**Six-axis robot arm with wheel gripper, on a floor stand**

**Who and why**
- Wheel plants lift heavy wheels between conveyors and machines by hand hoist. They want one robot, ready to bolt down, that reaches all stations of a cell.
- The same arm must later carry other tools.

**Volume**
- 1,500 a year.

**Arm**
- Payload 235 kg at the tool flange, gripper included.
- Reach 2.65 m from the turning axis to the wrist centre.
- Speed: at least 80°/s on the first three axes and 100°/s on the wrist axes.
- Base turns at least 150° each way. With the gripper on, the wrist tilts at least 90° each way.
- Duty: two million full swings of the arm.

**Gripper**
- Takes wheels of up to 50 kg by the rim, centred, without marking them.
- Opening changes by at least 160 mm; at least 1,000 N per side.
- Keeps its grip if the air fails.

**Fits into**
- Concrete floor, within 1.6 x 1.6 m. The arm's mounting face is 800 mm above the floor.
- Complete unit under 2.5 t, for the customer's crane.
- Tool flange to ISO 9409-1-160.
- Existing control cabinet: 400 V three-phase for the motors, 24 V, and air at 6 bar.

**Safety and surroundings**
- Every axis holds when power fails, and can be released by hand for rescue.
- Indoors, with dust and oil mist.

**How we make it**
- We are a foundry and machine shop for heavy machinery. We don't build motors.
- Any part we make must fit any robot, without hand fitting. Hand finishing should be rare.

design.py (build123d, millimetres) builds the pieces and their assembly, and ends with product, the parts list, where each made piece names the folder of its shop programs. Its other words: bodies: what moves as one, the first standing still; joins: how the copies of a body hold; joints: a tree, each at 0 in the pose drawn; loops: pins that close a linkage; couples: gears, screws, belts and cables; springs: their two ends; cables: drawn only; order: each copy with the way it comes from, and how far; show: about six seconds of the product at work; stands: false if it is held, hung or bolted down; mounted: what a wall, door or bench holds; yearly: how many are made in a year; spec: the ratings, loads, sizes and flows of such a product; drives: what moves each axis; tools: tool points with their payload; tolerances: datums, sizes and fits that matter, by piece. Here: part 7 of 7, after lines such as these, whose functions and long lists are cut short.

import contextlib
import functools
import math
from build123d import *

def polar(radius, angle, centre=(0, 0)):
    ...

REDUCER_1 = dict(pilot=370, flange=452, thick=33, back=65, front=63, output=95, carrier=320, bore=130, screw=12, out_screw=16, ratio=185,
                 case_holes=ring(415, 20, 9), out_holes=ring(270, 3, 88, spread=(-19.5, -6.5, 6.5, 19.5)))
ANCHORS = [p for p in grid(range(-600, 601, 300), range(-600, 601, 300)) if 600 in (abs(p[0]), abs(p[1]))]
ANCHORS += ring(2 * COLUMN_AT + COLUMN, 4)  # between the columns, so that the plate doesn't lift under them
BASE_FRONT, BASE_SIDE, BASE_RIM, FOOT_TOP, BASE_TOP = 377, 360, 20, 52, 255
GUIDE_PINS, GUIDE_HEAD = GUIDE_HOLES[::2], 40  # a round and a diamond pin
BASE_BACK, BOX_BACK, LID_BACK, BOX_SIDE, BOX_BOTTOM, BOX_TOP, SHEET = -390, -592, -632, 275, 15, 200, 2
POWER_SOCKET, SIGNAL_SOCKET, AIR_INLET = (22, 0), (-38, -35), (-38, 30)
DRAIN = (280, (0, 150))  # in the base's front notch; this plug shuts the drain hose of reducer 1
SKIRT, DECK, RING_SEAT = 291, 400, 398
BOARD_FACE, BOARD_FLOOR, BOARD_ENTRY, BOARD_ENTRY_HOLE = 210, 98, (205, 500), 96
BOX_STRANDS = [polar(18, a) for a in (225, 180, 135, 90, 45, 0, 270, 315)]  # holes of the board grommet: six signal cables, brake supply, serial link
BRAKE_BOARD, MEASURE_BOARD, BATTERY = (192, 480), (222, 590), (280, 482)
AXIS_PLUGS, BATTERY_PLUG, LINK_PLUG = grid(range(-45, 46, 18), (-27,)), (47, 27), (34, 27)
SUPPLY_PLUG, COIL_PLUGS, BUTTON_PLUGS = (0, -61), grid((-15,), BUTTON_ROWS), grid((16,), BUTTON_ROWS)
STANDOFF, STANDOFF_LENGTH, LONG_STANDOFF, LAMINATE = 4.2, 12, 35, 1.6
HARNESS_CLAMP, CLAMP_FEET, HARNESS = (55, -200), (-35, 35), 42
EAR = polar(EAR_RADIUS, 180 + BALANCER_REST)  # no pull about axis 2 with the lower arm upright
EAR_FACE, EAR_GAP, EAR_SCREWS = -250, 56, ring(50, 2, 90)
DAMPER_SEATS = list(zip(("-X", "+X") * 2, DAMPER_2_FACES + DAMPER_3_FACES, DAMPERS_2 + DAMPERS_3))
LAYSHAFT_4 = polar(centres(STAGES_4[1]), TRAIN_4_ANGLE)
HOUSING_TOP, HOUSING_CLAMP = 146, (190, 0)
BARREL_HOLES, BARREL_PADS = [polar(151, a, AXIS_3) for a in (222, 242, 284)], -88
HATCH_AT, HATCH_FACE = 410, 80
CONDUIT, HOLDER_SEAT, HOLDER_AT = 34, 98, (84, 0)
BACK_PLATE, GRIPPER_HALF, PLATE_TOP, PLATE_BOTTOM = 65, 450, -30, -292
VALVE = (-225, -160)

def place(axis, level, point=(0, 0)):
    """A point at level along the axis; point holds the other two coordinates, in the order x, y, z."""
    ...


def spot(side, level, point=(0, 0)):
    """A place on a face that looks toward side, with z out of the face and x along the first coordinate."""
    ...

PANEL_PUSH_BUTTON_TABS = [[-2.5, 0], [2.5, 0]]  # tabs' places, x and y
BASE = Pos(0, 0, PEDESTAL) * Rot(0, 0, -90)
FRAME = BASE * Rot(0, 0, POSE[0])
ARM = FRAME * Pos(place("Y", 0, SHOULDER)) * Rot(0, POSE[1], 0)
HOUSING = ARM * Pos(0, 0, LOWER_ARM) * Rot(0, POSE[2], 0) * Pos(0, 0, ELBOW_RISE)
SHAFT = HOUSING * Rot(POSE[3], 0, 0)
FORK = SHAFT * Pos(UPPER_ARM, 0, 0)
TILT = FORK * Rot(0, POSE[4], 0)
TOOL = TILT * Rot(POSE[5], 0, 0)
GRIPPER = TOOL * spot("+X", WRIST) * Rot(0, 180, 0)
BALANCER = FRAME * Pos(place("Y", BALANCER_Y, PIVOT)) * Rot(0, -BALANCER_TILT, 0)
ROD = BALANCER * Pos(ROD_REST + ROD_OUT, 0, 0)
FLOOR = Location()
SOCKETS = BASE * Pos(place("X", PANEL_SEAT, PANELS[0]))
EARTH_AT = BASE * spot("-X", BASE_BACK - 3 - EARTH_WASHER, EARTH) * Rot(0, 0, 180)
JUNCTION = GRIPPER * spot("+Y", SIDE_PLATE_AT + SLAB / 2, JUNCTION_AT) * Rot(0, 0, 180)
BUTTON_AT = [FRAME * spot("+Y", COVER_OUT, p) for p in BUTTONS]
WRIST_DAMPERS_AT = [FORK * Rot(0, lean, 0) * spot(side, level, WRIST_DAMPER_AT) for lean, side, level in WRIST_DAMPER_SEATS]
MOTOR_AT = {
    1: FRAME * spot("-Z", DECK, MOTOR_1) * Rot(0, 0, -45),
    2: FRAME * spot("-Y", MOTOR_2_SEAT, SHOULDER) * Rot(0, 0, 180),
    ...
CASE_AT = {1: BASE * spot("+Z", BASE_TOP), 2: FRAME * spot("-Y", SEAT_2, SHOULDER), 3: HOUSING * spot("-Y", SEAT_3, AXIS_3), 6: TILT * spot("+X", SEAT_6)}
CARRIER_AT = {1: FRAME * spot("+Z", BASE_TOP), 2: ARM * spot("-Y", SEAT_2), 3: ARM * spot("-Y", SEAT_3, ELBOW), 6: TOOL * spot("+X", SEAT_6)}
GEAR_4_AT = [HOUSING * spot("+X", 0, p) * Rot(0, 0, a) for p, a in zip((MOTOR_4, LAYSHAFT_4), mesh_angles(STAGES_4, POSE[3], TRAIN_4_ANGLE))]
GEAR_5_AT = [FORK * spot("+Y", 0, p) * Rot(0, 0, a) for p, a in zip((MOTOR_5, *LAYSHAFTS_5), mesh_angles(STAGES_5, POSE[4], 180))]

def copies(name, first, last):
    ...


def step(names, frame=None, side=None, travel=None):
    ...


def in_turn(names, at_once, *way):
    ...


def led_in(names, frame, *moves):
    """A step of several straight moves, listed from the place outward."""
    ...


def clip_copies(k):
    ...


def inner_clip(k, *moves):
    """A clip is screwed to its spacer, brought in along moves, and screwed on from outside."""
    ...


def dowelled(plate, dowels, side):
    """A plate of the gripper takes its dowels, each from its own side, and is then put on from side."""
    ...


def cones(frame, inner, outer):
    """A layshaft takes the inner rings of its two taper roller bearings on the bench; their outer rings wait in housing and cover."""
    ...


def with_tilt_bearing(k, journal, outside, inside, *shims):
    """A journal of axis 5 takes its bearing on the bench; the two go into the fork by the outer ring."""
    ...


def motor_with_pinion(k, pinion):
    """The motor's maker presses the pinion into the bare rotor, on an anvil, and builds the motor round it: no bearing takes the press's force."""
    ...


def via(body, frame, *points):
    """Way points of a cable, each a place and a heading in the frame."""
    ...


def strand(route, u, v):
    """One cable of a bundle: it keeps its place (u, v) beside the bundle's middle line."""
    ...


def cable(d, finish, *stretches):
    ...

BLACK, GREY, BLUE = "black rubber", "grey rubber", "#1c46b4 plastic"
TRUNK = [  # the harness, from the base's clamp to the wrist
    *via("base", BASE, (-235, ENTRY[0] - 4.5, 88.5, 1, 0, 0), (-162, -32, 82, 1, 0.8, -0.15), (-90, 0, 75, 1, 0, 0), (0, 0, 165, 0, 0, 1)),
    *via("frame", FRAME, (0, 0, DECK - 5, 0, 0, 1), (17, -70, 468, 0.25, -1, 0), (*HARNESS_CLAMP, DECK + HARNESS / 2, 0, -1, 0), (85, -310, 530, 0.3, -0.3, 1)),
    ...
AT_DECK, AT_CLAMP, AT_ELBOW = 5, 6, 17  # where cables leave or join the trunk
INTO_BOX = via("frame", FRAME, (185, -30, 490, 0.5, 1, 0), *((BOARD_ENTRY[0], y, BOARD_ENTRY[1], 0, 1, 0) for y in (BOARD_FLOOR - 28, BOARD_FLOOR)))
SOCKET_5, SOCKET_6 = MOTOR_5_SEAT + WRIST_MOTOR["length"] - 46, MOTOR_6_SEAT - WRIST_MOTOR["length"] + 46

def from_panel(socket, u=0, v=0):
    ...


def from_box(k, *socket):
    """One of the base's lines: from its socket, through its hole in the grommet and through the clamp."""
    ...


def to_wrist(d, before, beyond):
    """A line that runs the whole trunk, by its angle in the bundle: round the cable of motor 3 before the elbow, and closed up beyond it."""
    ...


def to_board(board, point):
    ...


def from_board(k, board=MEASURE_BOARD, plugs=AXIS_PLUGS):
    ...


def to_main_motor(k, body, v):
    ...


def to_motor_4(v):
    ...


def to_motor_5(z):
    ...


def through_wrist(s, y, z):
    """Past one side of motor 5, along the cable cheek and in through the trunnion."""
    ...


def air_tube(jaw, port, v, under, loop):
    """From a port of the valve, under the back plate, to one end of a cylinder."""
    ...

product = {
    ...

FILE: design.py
    # Supply, all from the controller's cabinet but for the rescue battery; both are left out:
    #   motors   three-phase 400 V from six drives; axes 1 to 3: 22 A, 55 A for a second, 4 x 4 mm2, two poles of the power socket to a phase;
    #            axes 4 to 6: 8.5 A, 18 A for a second, 4 x 1.5 mm2, one pole to a phase
    #   earth    from the power socket's earth contact to a screw of its own through the welded box into the base, by serrated washers to the lid
    #            and the panels, and through the fourth core to each motor's case
    #   brakes   24 V 6 A on the release line, switched by the cabinet's brake contactor, and 24 V unswitched for the six buttons;
    #            power socket, brake board, and a plug of 10 A with feed and return for each coil of 0.9 A;
    #            with the cabinet dead, a rescue battery of 24 V 7 Ah feeds the buttons through the same socket
    #   logic    24 V 0.15 A and the serial link; signal socket, measurement board, which gives each resolver 4 V 35 mA at 4 kHz;
    #            its 7.2 V battery keeps the turn counts on 0.3 mA, for over two years
    #   gripper  24 V 0.25 A from two outputs, through the signal socket to the valve's coils; air at 6 bar from the inlet
    # Each rail has its fuse or breaker in the cabinet. Each motor has a power cable from its drive, with the pair of its PTC (the six in one loop),
    # and a signal cable with three pairs from the measurement board for its resolver and one from the brake board for its brake.
    # The stop buttons are on the cabinet and the pendant: their two channels open the motor and brake contactors, and the springs apply the brakes.
    "cables": [
        # power, axes 1 to 6
        cable(13, BLACK, from_box(1, POWER_SOCKET, 8, -28), strand(TRUNK, -22, -14)[:AT_DECK], via("frame", FRAME, (15, 110, 480, 0.1, 1, 0.3), (-6, 226, 605, 0, 0.1, 1)), to_main_motor(1, "frame", 12)),
        cable(13, BLACK, from_box(2, POWER_SOCKET, -8, -28), strand(TRUNK, -9, -25)[:AT_DECK], via("frame", FRAME, (60, 170, 620, 0.25, 0.7, 0.7)), to_main_motor(2, "frame", -12)),
        cable(13, BLACK, from_box(3, POWER_SOCKET, 0, -6), strand(TRUNK, 0, 0)[:AT_ELBOW], via("arm housing", HOUSING, (185, 172, -110, -0.1, 0, -1)), to_main_motor(3, "arm housing", 12)),
        cable(10, BLACK, from_box(4, POWER_SOCKET, 8, 10), strand(TRUNK, *polar(12, 238))[:AT_ELBOW], to_motor_4(12)),
        cable(10, BLACK, from_box(5, POWER_SOCKET, -8, 10), to_wrist(10, 42, 60), to_motor_5(10)),
        cable(10, BLACK, from_box(6, POWER_SOCKET, 8, 26), to_wrist(10, 124, 180), through_wrist(-1, 0, -13), via("tilt housing", TILT, (SOCKET_6, 74, -13, -1, 0, 0))),
        # brake supply, serial link, the brake pairs that part from the signal cables at the grommet, buttons and battery
        cable(7, BLACK, from_box(7, POWER_SOCKET, -8, 26), strand(TRUNK, 5, -22)[:AT_DECK], via("frame", FRAME, (90, -55, 470, 1, -0.4, 0.2)), strand(INTO_BOX, *BOX_STRANDS[6]), to_board(BRAKE_BOARD, SUPPLY_PLUG)),
        cable(7, BLACK, from_box(8, SIGNAL_SOCKET, 0, -4), strand(TRUNK, 14, -18)[:AT_DECK], via("frame", FRAME, (85, -64, 478, 1, -0.4, 0.2)), strand(INTO_BOX, *BOX_STRANDS[7]), to_board(MEASURE_BOARD, LINK_PLUG)),
        *[cable(3, BLACK, from_board(k, BRAKE_BOARD, COIL_PLUGS)[:2]) for k in range(1, 7)],
        *[cable(2, BLACK, via("frame", at, (x, 0, -22, 1, x, -1), (BUTTON_PLUGS[0][0] + x / 2, 0, 4 - LONG_STANDOFF, 0, 0, -1))) for at in BUTTON_AT for x, _ in PANEL_PUSH_BUTTON_TABS],
        cable(4, BLACK, via("frame", FRAME, (BATTERY[0], BOARD_FACE - 37, BATTERY[1] + 15, 0, -1, 0), (285, 135, 560, 0, 0, 1)), to_board(MEASURE_BOARD, BATTERY_PLUG)),
        # resolvers and brakes, axes 1 to 6
        cable(7, BLACK, from_board(1), via("frame", FRAME, (115, -70, 510, -1, 0, 0.1), (50, 20, 515, -0.3, 1, 0), (5, 150, 520, -0.1, 1, 0.2), (-21, 243, 608, 0, 0.1, 1)), to_main_motor(1, "frame", -12)),
        cable(7, BLACK, from_board(2), via("frame", FRAME, (120, -70, 520, -1, 0, 0.2), (62, 20, 545, 0, 1, 0.3), (72, 180, 612, 0.25, 0.7, 0.7)), to_main_motor(2, "frame", 12)),
        cable(7, BLACK, from_board(3), strand(TRUNK, *polar(13, 165))[AT_CLAMP:AT_ELBOW], via("arm housing", HOUSING, (203, 178, -115, -0.1, 0, -1)), to_main_motor(3, "arm housing", -12)),
        cable(7, BLACK, from_board(4), strand(TRUNK, *polar(13, 197))[AT_CLAMP:AT_ELBOW], to_motor_4(-12)),
        cable(7, BLACK, from_board(5), to_wrist(7, 1, 0)[AT_CLAMP:], to_motor_5(-10)),
        cable(7, BLACK, from_board(6), to_wrist(7, 83, 120)[AT_CLAMP:], through_wrist(-1, -11, -4), via("tilt housing", TILT, (SOCKET_6, 74, -4, -1, 0, 0))),
        # earth wire of the base, and the drain hose of reducer 1
        cable(5, "#9ab81e plastic", from_panel(POWER_SOCKET, 0, 38), via("base", EARTH_AT, (26.5, 0, 2.8, -1, 0, 0))),
        cable(12, BLACK, via("base", BASE, (174, 0, BASE_TOP - REDUCER_1["back"], 0, 0, -1), (214, *DRAIN[1], 1, 0, 0), (DRAIN[0] - 18, *DRAIN[1], 1, 0, 0))),
        # earth strap of motor 3; its lugs and their screws are left off
        cable(9, GREY, via("arm housing", HOUSING, (*place("Y", BARREL_PADS + 4.5, BARREL_HOLES[2]), 0, 0.25, -1), (40, -15, -450, 0, 1, 0), (40, 110, -288, 0, 0.2, 1))),
        # air and valve signals for the gripper: with the harness to the wrist, and on inside the conduit
        cable(10, BLUE, from_box(9, AIR_INLET), to_wrist(10, -40, -60), through_wrist(1, 0, 13),
              via("tilt housing", TILT, (-110, 74, 60, 0, 0, 1), (-45, 55, 128, 1, -0.5, 0), (HOLDER_AT[0] - 16, 0, HOLDER_SEAT + 33, 1, 0, 0))),
        cable(7, BLUE, from_box(10, SIGNAL_SOCKET, 0, 4), to_wrist(7, -81, -120), through_wrist(1, -11, 4),
              via("tilt housing", TILT, (-120, 76, 58, 0, 0, 1), (-45, 67, 132, 1, -0.5, 0), (HOLDER_AT[0] - 16, 6, HOLDER_SEAT + 24, 1, 0, 0))),
        cable(CONDUIT, BLACK, via("tilt housing", TILT, (HOLDER_AT[0] + 8, 0, HOLDER_SEAT + 28, 1, 0, 0)),
              via("tool", GRIPPER, (-108, 154, -105, -0.55, 0.05, -0.85), (-209, 150, -294, -0.42, 0, -0.9), (-286, 150, -555, 0, 0, -1), (-165, 150, -680, 1, 0, 0), (-32, 150, -535, 0, 0, 1)), via("tool", JUNCTION, (64, -98, 26, 0, 1, 0))),
        cable(10, BLUE, via("tool", JUNCTION, (100, 36, 26, 0, 1, 0)), via("tool", GRIPPER, (-140, 92, -140, -0.3, -1, 0), (-150, -130, -170, 0, -1, 0), (BACK_PLATE - 112, *VALVE, 1, 0, 0))),
        *[cable(5, BLUE, via("tool", JUNCTION, (118, -s * 12, 26, 1, 0, 0)), via("tool", GRIPPER, (-152, 110, -222 - s * 12, 0, -1, 0), (-130, -130, -190 + s * 20, 0.3, -1, 0.2 * s), (BACK_PLATE - 106, VALVE[0], VALVE[1] + s * 80, 1, 0, 0)))
          for s in (-1, 1)],
        air_tube("near", 20, -38, -90, -115), air_tube("near", 201, 38, -75, -135), air_tube("far", 20, -38, 90, -115), air_tube("far", 201, 38, 75, -135),
    ],
    # Anaerobic flange sealant closes the metal joints of the oil rooms: under each reducer's case flange, on the output faces of reducers 1 to 3,
    # and under gear covers 4 and 5. The screws of motor 5, whose threads open into the oil, take thread sealant
    "order": [
        # Pedestal
        step(["Floor plate-1"]),
        step(copies("Column", 1, 4), FLOOR, "+Z", 100),
        step(copies("Tie", 1, 4), FLOOR, "+Z", 600),
        step(["Top plate-1"], FLOOR, "+Z", 100),
        step(["Guide pin-1", "Diamond guide pin-1"], FLOOR, "+Z", 30),
        *[led_in([f"Anchor {piece}-{k}"], FLOOR, (0, 0, 60), (*p, 0)) for k, p in enumerate(ANCHORS[16:], 17) for piece in ("stud", "washer", "nut")],
        step(copies("Anchor stud", 1, 16), FLOOR, "+Z", 60),
        step(copies("Anchor washer", 1, 16), FLOOR, "+Z", 60),
        step(copies("Anchor nut", 1, 16), FLOOR, "+Z", 60),
        # Base and axis 1
        {"group": "foot", "steps": [
            step(["Base-1"]),
            step(["Sync plate-1"], BASE, "+Z", 20),
            step(copies("Sync screw", 1, 2), BASE, "+Z", 18),
            step(["Sync post-1", "Notch screw-1"], BASE, "+Z", 26),
            step(["Reducer 1 case-1", *copies("Reducer 1 bearing", 1, 2), "Reducer 1 carrier-1", *copies("Reducer 1 disc", 1, 2), *copies("Reducer 1 crank", 1, 3)], CASE_AT[1], "+Z", 200),
            step(copies("Reducer 1 case screw", 1, 20), CASE_AT[1], "+Z", 65),
            {"group": "frame", "steps": [
                step(["Frame-1"]),
                step(["Axis 1 seal-1"], FRAME, "-Z", 50),
                step(["Stop pin-1"], FRAME, "-Z", 60),
            ]},
            step(["@frame"], FRAME, "+Z", 150),
            step(copies("Reducer 1 output screw", 1, 12), FRAME, "-Z", 190),
        ]},
        step(["@foot"], FLOOR, "+Z", 100),
        *in_turn(copies("Base washer", 1, 8), 2, BASE, "+Z", 100),
        *in_turn(copies("Base bolt", 1, 8), 2, BASE, "+Z", 100),
        step(["Oil plug-1"], BASE, "+X", 25),
        step(["Level plug-1"], FRAME, "+Y", 25),
        step(copies("Oil plug", 2, 4), FRAME, "-X", 25),
        {"group": "protection tube", "steps": [
            step(["Protection tube-1"]),
            *in_turn(copies("Tube O-ring", 1, 2), 1, FRAME, "-Z", 230),
        ]},
        step(["@protection tube"], FRAME, "+Z", 240),
        step(["Oil plug-5"], FRAME, "+Y", 25),
        step(["Protection ring-1"], FRAME, "+Z", 40),
        step(copies("Ring screw", 1, 3), FRAME, "+Z", 30),
        step(["Stop pin screw-1"], FRAME, "+X", 50),
        step(["Sync post-2"], FRAME, "+Z", 20),
        *motor_with_pinion(1, "Reducer 1 input gear-1"),
        step(copies("Main motor screw", 1, 4), MOTOR_AT[1], "-Z", 45),
        step(["Clamp liner-1"], FRAME, "+Z", 60),
        step(["Harness clamp-1"], FRAME, "+Z", 60),
        step(copies("Clamp screw", 1, 2), FRAME * spot("+Z", DECK, HARNESS_CLAMP), "+Z", 22),
        # Axis 2 and the lower arm
        step(["Reducer 2 case-1", *copies("Reducer 2 bearing", 1, 2), "Reducer 2 carrier-1", *copies("Reducer 2 disc", 1, 2), *copies("Reducer 2 crank", 1, 3)], CASE_AT[2], "+Z", 200),
        step(copies("Reducer 2 case screw", 1, 24), CASE_AT[2], "+Z", 60),
        step([*copies("Oil plug", 6, 7), "Drain plug-1"], FRAME, "+Y", 25),
        *motor_with_pinion(2, "Reducer 2 input gear-1"),
        step(copies("Main motor screw", 5, 8), MOTOR_AT[2], "-Z", 45),
        {"group": "lower arm", "steps": [
            step(["Lower arm-1"]),
            *[step([f"{name}-{k}"], ARM, side, 50) for k, (side, *_) in enumerate(DAMPER_SEATS, 1) for name in ("Damper", "Damper screw")],
            step(["Pad plate-1"], ARM, "+X", 20),
            step(["Pad screw-1"], ARM, "+X", 26),
            *inner_clip(1, (0, -17, 5), (-22, 0, 0), (0, 0, 240)),
            *inner_clip(2, (0, 12, 5), (-21, 0, 0), (0, 0, 240)),
        ]},
        step(["@lower arm"], ARM, "-Y", 200),
        step(copies("Arm screw", 1, 22), ARM, "-Y", 60),
        # Balancer
        step(["Cradle dowel-1", "Cradle diamond pin-1"], FRAME, "+Z", 30),
        step(["Cradle-1"], FRAME, "+Z", 100),
        step(copies("Cradle screw", 1, 4), FRAME, "+Z", 65),
        step(copies("Eye screw", 1, 4), FRAME, "+Z", 18),
        {"group": "balancer", "steps": [
            step(["Balancer shell-1"]),
            {"group": "guide tube", "steps": [
                step(["Guide tube-1"]),
                step(["Guide bush-1"], BALANCER, "+X", 80),
                step(["Guide bush-2"], BALANCER, "-X", 80),
            ]},
            step(["@guide tube"], BALANCER, "+X", 220),
            {"group": "wiper", "steps": [
                step(["Wiper flange-1"]),
                step(["Rod wiper-1"], BALANCER, "-X", 20),
            ]},
            step(["@wiper"], BALANCER, "+X", 30),
            step(copies("Wiper screw", 1, 4), BALANCER, "+X", 30),
            {"group": "piston rod", "steps": [
                step(["Piston rod-1"]),
                step(["Eye bearing outer ring-1", "Eye bearing inner ring-1"], ROD, "-Y", 40),
                step(["Eye circlip-1"], ROD, "-Y", 30),
                step(["Eye seal-1"], ROD, "-Y", 30),
                step(["Eye relief seal-1"], ROD, "+Y", 30),
                step(["Ear spacer-1"], ROD, "+Y", 30),
                step(["Ear spacer-2"], ROD, "-Y", 30),
            ]},
            step(["@piston rod"], BALANCER, "+X", 600),
            step(["Core spring-1"], BALANCER, "-X", 520),
            step(["Inner spring-1"], BALANCER, "-X", 520),
            step(["Outer spring-1"], BALANCER, "-X", 520),
            step(["Piston-1"], ROD, "-X", 100),
            step(["Piston nut-1"], ROD, "-X", 60),
            step(["Balancer cover-1"], BALANCER, "-X", 60),
            step(copies("Balancer screw", 1, 9), BALANCER, "-X", 50),
            step(["Balancer cap-1"], BALANCER, "-X", 30),
            step(copies("Cap screw", 1, 4), BALANCER, "-X", 30),
        ]},
        step(["@balancer"], BALANCER, "-X", 600),
        *[step([f"Pivot {name}-{k}" for name in names], BALANCER, side, 110)  # both sides in step, so that the far pin stays open to the anvil
          for names in (["pin"], ["screw"], ["seal"], ["spacer"], ["bearing outer ring", "bearing inner ring"], ["circlip"], ["cap"]) for k, side in ((1, "+Y"), (2, "-Y"))],
        step(["Ear pin-1"], ARM, "-Y", 130),
        step(copies("Ear screw", 1, 2), ARM * spot("-Y", EAR_FACE, EAR), "+Z", 26),
        step(["Grease nipple-1"], ARM, "-Y", 20),
        # Arm housing with axes 3 and 4
        {"group": "arm housing", "steps": [
            step(["Arm housing-1"]),
            step(["Front bearing outer ring-1", "Front bearing inner ring-1"], HOUSING, "+X", 80),
            step(["Front seal-1"], HOUSING, "+X", 30),
            step(["Arm shaft-1"], HOUSING, "+X", 600),
            step(["Rear bearing outer ring-1", "Rear bearing inner ring-1"], HOUSING, "-X", 200),
            step(["Layshaft bearing outer ring-1"], HOUSING, "-X", 80),
            {"group": "layshaft 4", "steps": [
                step(["Layshaft 4-1"]),
                step(["Key 8 wide-1"], GEAR_4_AT[1], "+X", 20),
                step(["First wheel 4-1"], GEAR_4_AT[1], "+Z", 60),
                *cones(GEAR_4_AT[1], 1, 2),
            ]},
            step(["Shaft shim-1"], HOUSING, "-X", 150),
            step(["Key 32 wide-1"], SHAFT, "+Z", 20),
            {"group": "gears 4", "steps": [step(["Main wheel 4-1"]), step(["@layshaft 4"], HOUSING, (0, *LAYSHAFT_4), 120)]},
            step(["@gears 4"], HOUSING, "-X", 150),  # in mesh, as the main wheel lies between the first wheel and the rear bearing
            step(["Shaft nut-1"], HOUSING, "-X", 60),
            step(["Shaft nut screw-1"], SHAFT, "-Z", 25),
            *inner_clip(3, (0, 0, 12), (0, -130, 0)),
            step(["Dowel pin-1", "Diamond pin-1"], HOUSING, "-X", 30),
            {"group": "gear cover 4", "steps": [
                step(["Gear cover 4-1"]),
                step(["Layshaft shim-1"], HOUSING, "+X", 80),
                step(["Layshaft bearing outer ring-2"], HOUSING, "+X", 80),
                step(["Rear seal-1"], HOUSING, "-X", 30),
            ]},
            step(["@gear cover 4"], HOUSING, "-X", 100),
            step(copies("Cover 4 screw", 1, 14), HOUSING, "-X", 60),
            step(copies("Oil plug", 8, 9), HOUSING, "-X", 25),
            {"group": "cable guide", "steps": [
                step(["Cable guide-1"]),
                step(["Cable liner-1"], HOUSING, "+X", 40),
            ]},
            step(["@cable guide"], HOUSING, "-X", 660),
            step(copies("Guide screw", 1, 3), HOUSING, "-X", 32),
            step(["Harness shield-1"], HOUSING, "+Y", 20),
            step(copies("Shield screw", 1, 2), HOUSING, "+Y", 22),
            *motor_with_pinion(4, "Motor pinion-1"),
            step(copies("Wrist motor screw", 1, 4), MOTOR_AT[4], "-Z", 32),
            step(["Clamp liner-2"], HOUSING, "+Z", 60),
            step(["Harness clamp-2"], HOUSING, "+Z", 60),
            step(copies("Clamp screw", 3, 4), HOUSING * spot("+Z", HOUSING_TOP, HOUSING_CLAMP), "+Z", 22),
            step(clip_copies(4), HOUSING, "-Z", 20),
            step(["Clip screw-4"], HOUSING, "-Z", 45),
            step(["Oil plug-10", "Level plug-2"], HOUSING, "+Y", 25),
            step(["Reducer 3 case-1", *copies("Reducer 3 bearing", 1, 2), "Reducer 3 carrier-1", *copies("Reducer 3 disc", 1, 2), *copies("Reducer 3 crank", 1, 3)], CASE_AT[3], "+Z", 200),
            step(copies("Reducer 3 case screw", 1, 24), CASE_AT[3], "+Z", 55),
        ]},
        step(["@arm housing"], ARM, "+Y", 200),
        step(copies("Arm screw", 23, 40), CARRIER_AT[3], "+Z", 60),
        *motor_with_pinion(3, "Reducer 3 input gear-1"),
        step(copies("Main motor screw", 9, 12), MOTOR_AT[3], "-Z", 45),
        # Wrist
        {"group": "wrist", "steps": [
            step(["Wrist fork-1"]),
            *[step([f"{name}-{k}"], at, "+Z", 35) for k, at in enumerate(WRIST_DAMPERS_AT, 1) for name in ("Wrist damper", "Wrist damper screw")],
            step(["Tilt seal-1"], FORK, "-Y", 70),
            step(["Tilt seal-2"], FORK, "+Y", 70),
            {"group": "tilt housing", "steps": [
                step(["Tilt housing-1"]),
                step(["Reducer 6 case-1", *copies("Reducer 6 bearing", 1, 2), "Reducer 6 carrier-1", *copies("Reducer 6 disc", 1, 2), *copies("Reducer 6 crank", 1, 3)], CASE_AT[6], "+Z", 200),
                step(copies("Reducer 6 case screw", 1, 12), CASE_AT[6], "+Z", 40),
                *motor_with_pinion(6, "Reducer 6 input gear-1"),
                step(copies("Wrist motor screw", 5, 8), MOTOR_AT[6], "-Z", 32),
                step(["Small oil plug-1"], TILT, "-Z", 20),
            ]},
            step(["@tilt housing"], TILT, "+X", 400),
            step(copies("Wheel diamond pin", 1, 2), TILT, "-Y", 30),
            *with_tilt_bearing(1, "Main wheel 5-1", "-Y", "+Y"),
            step(copies("Wheel screw", 1, 10), TILT, "-Y", 80),
            step(["Wheel cap-1"], FORK, "-Y", 30),
            *with_tilt_bearing(2, "Cable trunnion-1", "+Y", "-Y", "Tilt shim-1"),
            step(copies("Trunnion screw", 1, 7), TILT, "+Y", 70),
            step(["Trunnion seal-1"], FORK, "+Y", 40),
            step(["Small oil plug-2"], FORK, "+X", 20),
            step(["Trunnion grommet-1"], FORK, "+Y", 40),
            step(["Layshaft bearing outer ring-3"], FORK, "-Y", 60),
            step(["Layshaft bearing outer ring-4"], FORK, "-Y", 60),
            {"group": "first layshaft 5", "steps": [
                step(["First layshaft 5-1"]),
                step(["Key 8 wide-2"], GEAR_5_AT[1], "+X", 20),
                step(["First wheel 5-1"], GEAR_5_AT[1], "+Z", 60),
                *cones(GEAR_5_AT[1], 3, 5),
            ]},
            step(["@first layshaft 5"], FORK, "-Y", 100),
            {"group": "second layshaft 5", "steps": [
                step(["Second layshaft 5-1"]),
                step(["Key 10 wide-1"], GEAR_5_AT[2], "+X", 20),
                step(["Second wheel 5-1"], GEAR_5_AT[2], "-Z", 60),
                *cones(GEAR_5_AT[2], 4, 6),
            ]},
            step(["@second layshaft 5"], FORK, "-Y", 100),
            step(["Dowel pin-2", "Diamond pin-2"], FORK, "-Y", 30),
            {"group": "gear cover 5", "steps": [
                step(["Gear cover 5-1"]),
                step(copies("Layshaft shim", 2, 3), FORK, "+Y", 70),
                step(["Layshaft bearing outer ring-5"], FORK, "+Y", 70),
                step(["Layshaft bearing outer ring-6"], FORK, "+Y", 70),
            ]},
            step(["@gear cover 5"], FORK, "-Y", 80),
            step(copies("Cover 5 screw", 1, 22), FORK, "-Y", 45),
            step(copies("Oil plug", 11, 12), FORK, "-Y", 25),
            *motor_with_pinion(5, "Motor pinion-2"),
            step(copies("Wrist motor screw", 9, 12), MOTOR_AT[5], "-Z", 32),
            step(["Cover gasket-1"], FORK, "+Y", 30),
            step(["Cable cover-1"], FORK, "+Y", 40),
            step(copies("Cable cover screw", 1, 8), FORK, "+Y", 35),
            step(["Diamond pin-3"], FORK, "-X", 30),
        ]},
        step(["@wrist"], FORK, "+X", 60),
        *in_turn(copies("Wrist screw", 1, 12), 3, SHAFT, "-X", 50),
        step(["Tube cover-1"], SHAFT, "+Y", 30),
        step(copies("Tube cover screw", 1, 3), SHAFT * spot("+Y", HATCH_FACE, (HATCH_AT, 0)), "+Z", 20),
        step(["Tube cover-2"], SHAFT, "-Y", 30),
        step(copies("Tube cover screw", 4, 6), SHAFT * spot("-Y", -HATCH_FACE, (HATCH_AT, 0)), "+Z", 20),
        step(["Conduit holder-1"], TILT, "+Z", 20),
        step(copies("Holder screw", 1, 2), TILT, "+Z", 22),
        step(copies("Tool disc dowel", 1, 3), TOOL, "+X", 30),
        {"group": "tool disc", "steps": [
            step(["Tool disc-1"]),
            step(["Tool disc O-ring-1"], TOOL, "-X", 20),
        ]},
        step(["@tool disc"], TOOL, "+X", 30),
        step(copies("Tool disc screw", 1, 9), TOOL, "+X", 35),
        # Boards and connector box
        step(copies("Blanking plug", 1, 2), FRAME, "+Y", 150),
        step(["Board grommet-1"], FRAME, "+Y", 150),

        {"group": "board cover", "steps": [
            step(["Board cover-1"]),
            step(copies("Clinch nut", 1, 6), FRAME, "-Y", 10),
            step(copies("Standoff", 1, 4) + copies("Long standoff", 1, 4), FRAME, "+Y", 45),
            *[step([f"Brake button body-{k}", f"Brake button-{k}"], FRAME, "+Y", 35) for k in range(1, 7)],
            *in_turn(copies("Brake button nut", 1, 6), 1, FRAME, "-Y", 30),
            step(["Brake board-1"], FRAME, "-Y", 30),
            step(["Measurement board-1"], FRAME, "-Y", 30),
            step(copies("Board screw", 1, 8), FRAME, "-Y", 18),
            step(["Button guard-1"], FRAME, "+Y", 20),
            step(["Hatch gasket-1"], FRAME, "+Y", 20),
            {"group": "battery", "steps": [
                step(["Battery hatch-1"]),
                step(["Battery pack-1"], FRAME, "-Y", 20),
                step(copies("Panel screw", 1, 2), FRAME, "+Y", 18),
            ]},
            step(["@battery"], FRAME, "+Y", 60),
            step(copies("Panel screw", 3, 6), FRAME, "+Y", 18),
            step(copies("Hatch screw", 1, 2), FRAME, "+Y", 22),
        ]},
        step(["Board gasket-1"], FRAME, "+Y", 20),
        step(["@board cover"], FRAME, "+Y", 60),
        step(copies("Cover screw", 1, 6), FRAME, "+Y", 22),
        {"group": "connector box", "steps": [
            step(["Box wall-1"]),
            step(copies("Clinch nut", 14, 25), BASE, "+X", 10),
            step(["Box floor-1"], BASE, "-Z", 20),
            step(["Entry plate-1"], BASE, "+X", 20),
            {"group": "box rim", "steps": [
                step(["Box rim-1"]),
                step(copies("Clinch nut", 7, 13), BASE, "-Z", 10),
            ]},
            step(["@box rim"], BASE, "+Z", 20),
            step(["Base grommet-1"], BASE, "-X", 20),
            step(["Clamp shelf-1"], BASE, "+X", 20),
            led_in(copies("Shelf screw", 1, 3), BASE, (-40, 0, 0), (0, 0, BOX_TOP)),
            step(["Base clamp liner-1"], BASE, "+Z", 60),
            step(["Harness clamp-3"], BASE, "+Z", 60),
            step(copies("Clamp screw", 5, 6), BASE, "+Z", 22),
        ]},
        step(["@connector box"], BASE, "-X", 130),
        led_in(copies("Cover screw", 7, 14), BASE, (-40, 0, 0), (0, 0, BOX_TOP)),
        step(["Earth washer-1"], BASE, "-X", 20),
        step(["Earth terminal-1", "Terminal sleeve-1"], BASE, "-X", 20),
        led_in(["Earth screw-1"], BASE, (-40, 0, 0), (0, 0, BOX_TOP)),
        step(copies("Panel gasket", 1, 3), BASE, "-X", 20),
        step(copies("Blind panel", 1, 2), BASE, "-X", 20),
        {"group": "socket panel", "steps": [
            step(["Socket panel-1"]),
            step(copies("Clinch nut", 26, 29), SOCKETS, "+X", 10),
            step(["Power socket-1"], BASE, "-X", 30),
            step(copies("Socket screw", 1, 4), SOCKETS, "-X", 20),
            step(["Signal socket-1"], BASE, "-X", 30),
            step(["Air inlet-1"], BASE, "-X", 30),
            step(copies("Socket nut", 1, 2), BASE, "+X", 30),
        ]},
        step(["@socket panel"], BASE, "-X", 40),
        step(copies("Panel washer", 1, 12), BASE, "-X", 10),
        step(copies("Box screw", 1, 12), BASE, "-X", 22),
        step(["Lid gasket-1"], BASE, "+Z", 20),
        step(["Box lid-1"], BASE, "+Z", 30),
        step(copies("Cover screw", 15, 18), BASE, "+Z", 22),
        step(copies("Panel washer", 13, 19), BASE, "+Z", 10),
        step(copies("Box screw", 13, 19), BASE, "+Z", 22),
        # Gripper
        step(["Tool dowel-1"], GRIPPER, "-Z", 30),
        step(["Adapter plate-1"], GRIPPER, "-Z", 40),
        step(copies("Tool screw", 1, 11), GRIPPER, "-Z", 55),
        step(["Adapter cone-1"], GRIPPER, "-Z", 40),
        *in_turn(copies("Adapter screw", 1, 6), 1, GRIPPER, "+Z", 55),
        step(["Gripper dowel-5", "Gripper diamond pin-1"], GRIPPER, "-Z", 30),
        {"group": "gripper frame", "steps": [
            step(["Back plate-1"]),
            *dowelled("Side plate-1", {"Gripper dowel-1": "+X", "Gripper dowel-3": "+Z"}, "-X"),
            *dowelled("Side plate-2", {"Gripper dowel-2": "+X", "Gripper dowel-4": "+Z"}, "-X"),
            step(copies("Plate screw", 1, 4), GRIPPER, "+X", 50),
            step(["Head plate-1"], GRIPPER, "+Z", 30),
            step(copies("Plate screw", 5, 8), GRIPPER, "+Z", 50),
        ]},
        step(["@gripper frame"], GRIPPER, "-Z", 200),
        step(copies("Cone screw", 1, 6), GRIPPER, "-Z", 50),
        step(["Stiffener-1"], GRIPPER, "+X", 30),
        step(copies("Stiffener screw", 1, 4), GRIPPER, "+X", 60),
        step(["Rod anchor-1"], GRIPPER, "+X", 30),
        step(copies("Plate screw", 9, 11), GRIPPER, "-X", 50),
        step(["Rod coupling-1"], GRIPPER, "-Y", 35),
        step(["Rod coupling-2"], GRIPPER, "+Y", 35),
        step(copies("Rail", 1, 2), GRIPPER, "+X", 40),
        step(copies("Rail screw", 1, 8), GRIPPER, "+X", 45),
        step(copies("Carriage", 1, 2), GRIPPER, "-Y", 140),
        {"group": "near jaw", "steps": [
            step(["Jaw plate-1"]),
            *dowelled("Finger-1", {"Gripper dowel-6": "-X", "Gripper diamond pin-2": "-X"}, "+X"),
            step(["Gusset-1"], GRIPPER, "+Z", 30),
            step(copies("Finger screw", 1, 5), GRIPPER, "-X", 50),
            step(copies("Finger screw", 6, 7), GRIPPER, "-Z", 50),
            step(copies("Grip disc", 1, 3), GRIPPER, "+Z", 30),
            step(copies("Disc washer", 1, 3), GRIPPER, "+Z", 30),
            step(copies("Disc screw", 1, 3), GRIPPER, "+Z", 75),
            step(copies("Disc nut", 1, 3), GRIPPER, "-Z", 30),
            step(["Cylinder lug-1"], GRIPPER, "+X", 30),
            step(copies("Lug screw", 1, 2), GRIPPER, "-X", 45),
        ]},
        step(["@near jaw"], GRIPPER, "+X", 60),
        step(copies("Jaw screw", 1, 8), GRIPPER, "+X", 40),
        {"group": "cylinder 1", "steps": [
            step(["Cylinder body-1", "Cylinder rod-1"]),
            step(["Rod nut-1"], GRIPPER, "+Y", 40),
        ]},
        step(["@cylinder 1"], GRIPPER, "-Y", 420),
        *in_turn(copies("Lug screw", 3, 6), 2, GRIPPER, "+Y", 45),
        step(copies("Rail", 3, 4), GRIPPER, "+X", 40),
        step(copies("Rail screw", 9, 16), GRIPPER, "+X", 45),
        step(copies("Carriage", 3, 4), GRIPPER, "+Y", 140),
        {"group": "far jaw", "steps": [
            step(["Jaw plate-2"]),
            *dowelled("Finger-2", {"Gripper dowel-7": "-X", "Gripper diamond pin-3": "-X"}, "+X"),
            step(["Gusset-2"], GRIPPER, "+Z", 30),
            step(copies("Finger screw", 8, 12), GRIPPER, "-X", 50),
            step(copies("Finger screw", 13, 14), GRIPPER, "-Z", 50),
            step(copies("Grip disc", 4, 6), GRIPPER, "+Z", 30),
            step(copies("Disc washer", 4, 6), GRIPPER, "+Z", 30),
            step(copies("Disc screw", 4, 6), GRIPPER, "+Z", 75),
            step(copies("Disc nut", 4, 6), GRIPPER, "-Z", 30),
            step(["Cylinder lug-2"], GRIPPER, "+X", 30),
            step(copies("Lug screw", 7, 8), GRIPPER, "-X", 45),
        ]},
        step(["@far jaw"], GRIPPER, "+X", 60),
        step(copies("Jaw screw", 9, 16), GRIPPER, "+X", 40),
        {"group": "cylinder 2", "steps": [
            step(["Cylinder body-2", "Cylinder rod-2"]),
            step(["Rod nut-2"], GRIPPER, "-Y", 40),
        ]},
        step(["@cylinder 2"], GRIPPER, "+Y", 420),
        *in_turn(copies("Lug screw", 9, 12), 2, GRIPPER, "-Y", 45),
        {"group": "rocker", "steps": [
            step(["Rocker-1"]),
            step(["Rocker bush-1"], GRIPPER, "-Z", 20),
            step(["Rocker bush-2"], GRIPPER, "+Z", 20),
        ]},
        step(["@rocker"], GRIPPER, "+Z", 30),
        step(["Rocker sleeve-1"], GRIPPER, "+Z", 45),
        step(["Rocker screw-1"], GRIPPER, "+Z", 70),
        *[{"group": f"link {k}", "steps": [step([f"Jaw link-{k}"]), step(copies("Link bush", 2 * k - 1, 2 * k), GRIPPER, "-Z", 20)]} for k in (1, 2)],
        *[led_in([f"@link {k}"], GRIPPER, (0, 0, 80), (600, 0, 0)) for k in (1, 2)],
        step(copies("Link sleeve", 1, 4), GRIPPER, "+Z", 25),
        *[led_in([copy], GRIPPER, (0, 0, 100), (600, 0, 0)) for copy in copies("Link screw", 1, 4)],
        {"group": "rest", "steps": [
            step(["Bracket-1"]),
            step(["Rest finger-1"], GRIPPER, "+Z", 20),
            step(copies("Rest screw", 1, 3), GRIPPER, "-Z", 30),
            step(["Rest disc-1"], GRIPPER, "+Z", 20),
            step(["Disc washer-7"], GRIPPER, "+Z", 20),
            step(["Rest disc screw-1"], GRIPPER, "+Z", 55),
            step(["Disc nut-7"], GRIPPER, "-Z", 20),
        ]},
        step(["@rest"], GRIPPER, "-Z", 60),
        step(copies("Bracket screw", 1, 2), GRIPPER, "-Z", 35),
        step(["End bracket-1"], GRIPPER, "-Z", 20),
        step(copies("Bracket screw", 3, 5), GRIPPER, "-Z", 35),
        step(["Valve block-1"], GRIPPER, "-X", 30),
        step(copies("Block screw", 1, 2), GRIPPER, "-X", 65),
        step(["Solenoid valve-1"], GRIPPER, "-X", 30),
        step(copies("Valve screw", 1, 2), GRIPPER, "-X", 60),
        step(["Junction box-1"], GRIPPER, "+Y", 30),
        step(copies("Junction screw", 1, 2), GRIPPER, "+Y", 26),
    ],
    "show": [
        {"move": {"axis 1": 30, "axis 2": 22, "axis 3": 12, "axis 5": 34, "axis 6": 30}, "seconds": 1.5},
        {"move": {"near jaw": 80, "far jaw": 80}, "seconds": 0.5},
        {"move": {"axis 1": -55, "axis 2": -15, "axis 3": -12, "axis 4": -45, "axis 5": -10, "axis 6": 90}, "seconds": 1.8},
        {"move": {"axis 1": -70, "axis 2": 20, "axis 3": 10, "axis 4": 0, "axis 5": 30, "axis 6": 77}, "seconds": 1.2},
        {"move": {"near jaw": 0, "far jaw": 0}, "seconds": 0.5},
        {"move": {f"axis {k}": 0 for k in range(1, 7)}, "seconds": 1.5},
    ],
    # The diamond guide pin takes up what these two positions add up to.
    "tolerances": {piece: {"features": [{"at": [*p, level], "size": "H7", "position": 0.1} for p in GUIDE_PINS]} for piece, level in (("Base", 10), ("Top plate", -10))},
    "stands": False,
    "mounted": ["Floor plate-1", *copies("Anchor stud", 1, len(ANCHORS))],  # the studs go 125 into the concrete, and are drawn above it only
    "spec": {"grams": 2_120_000},
}
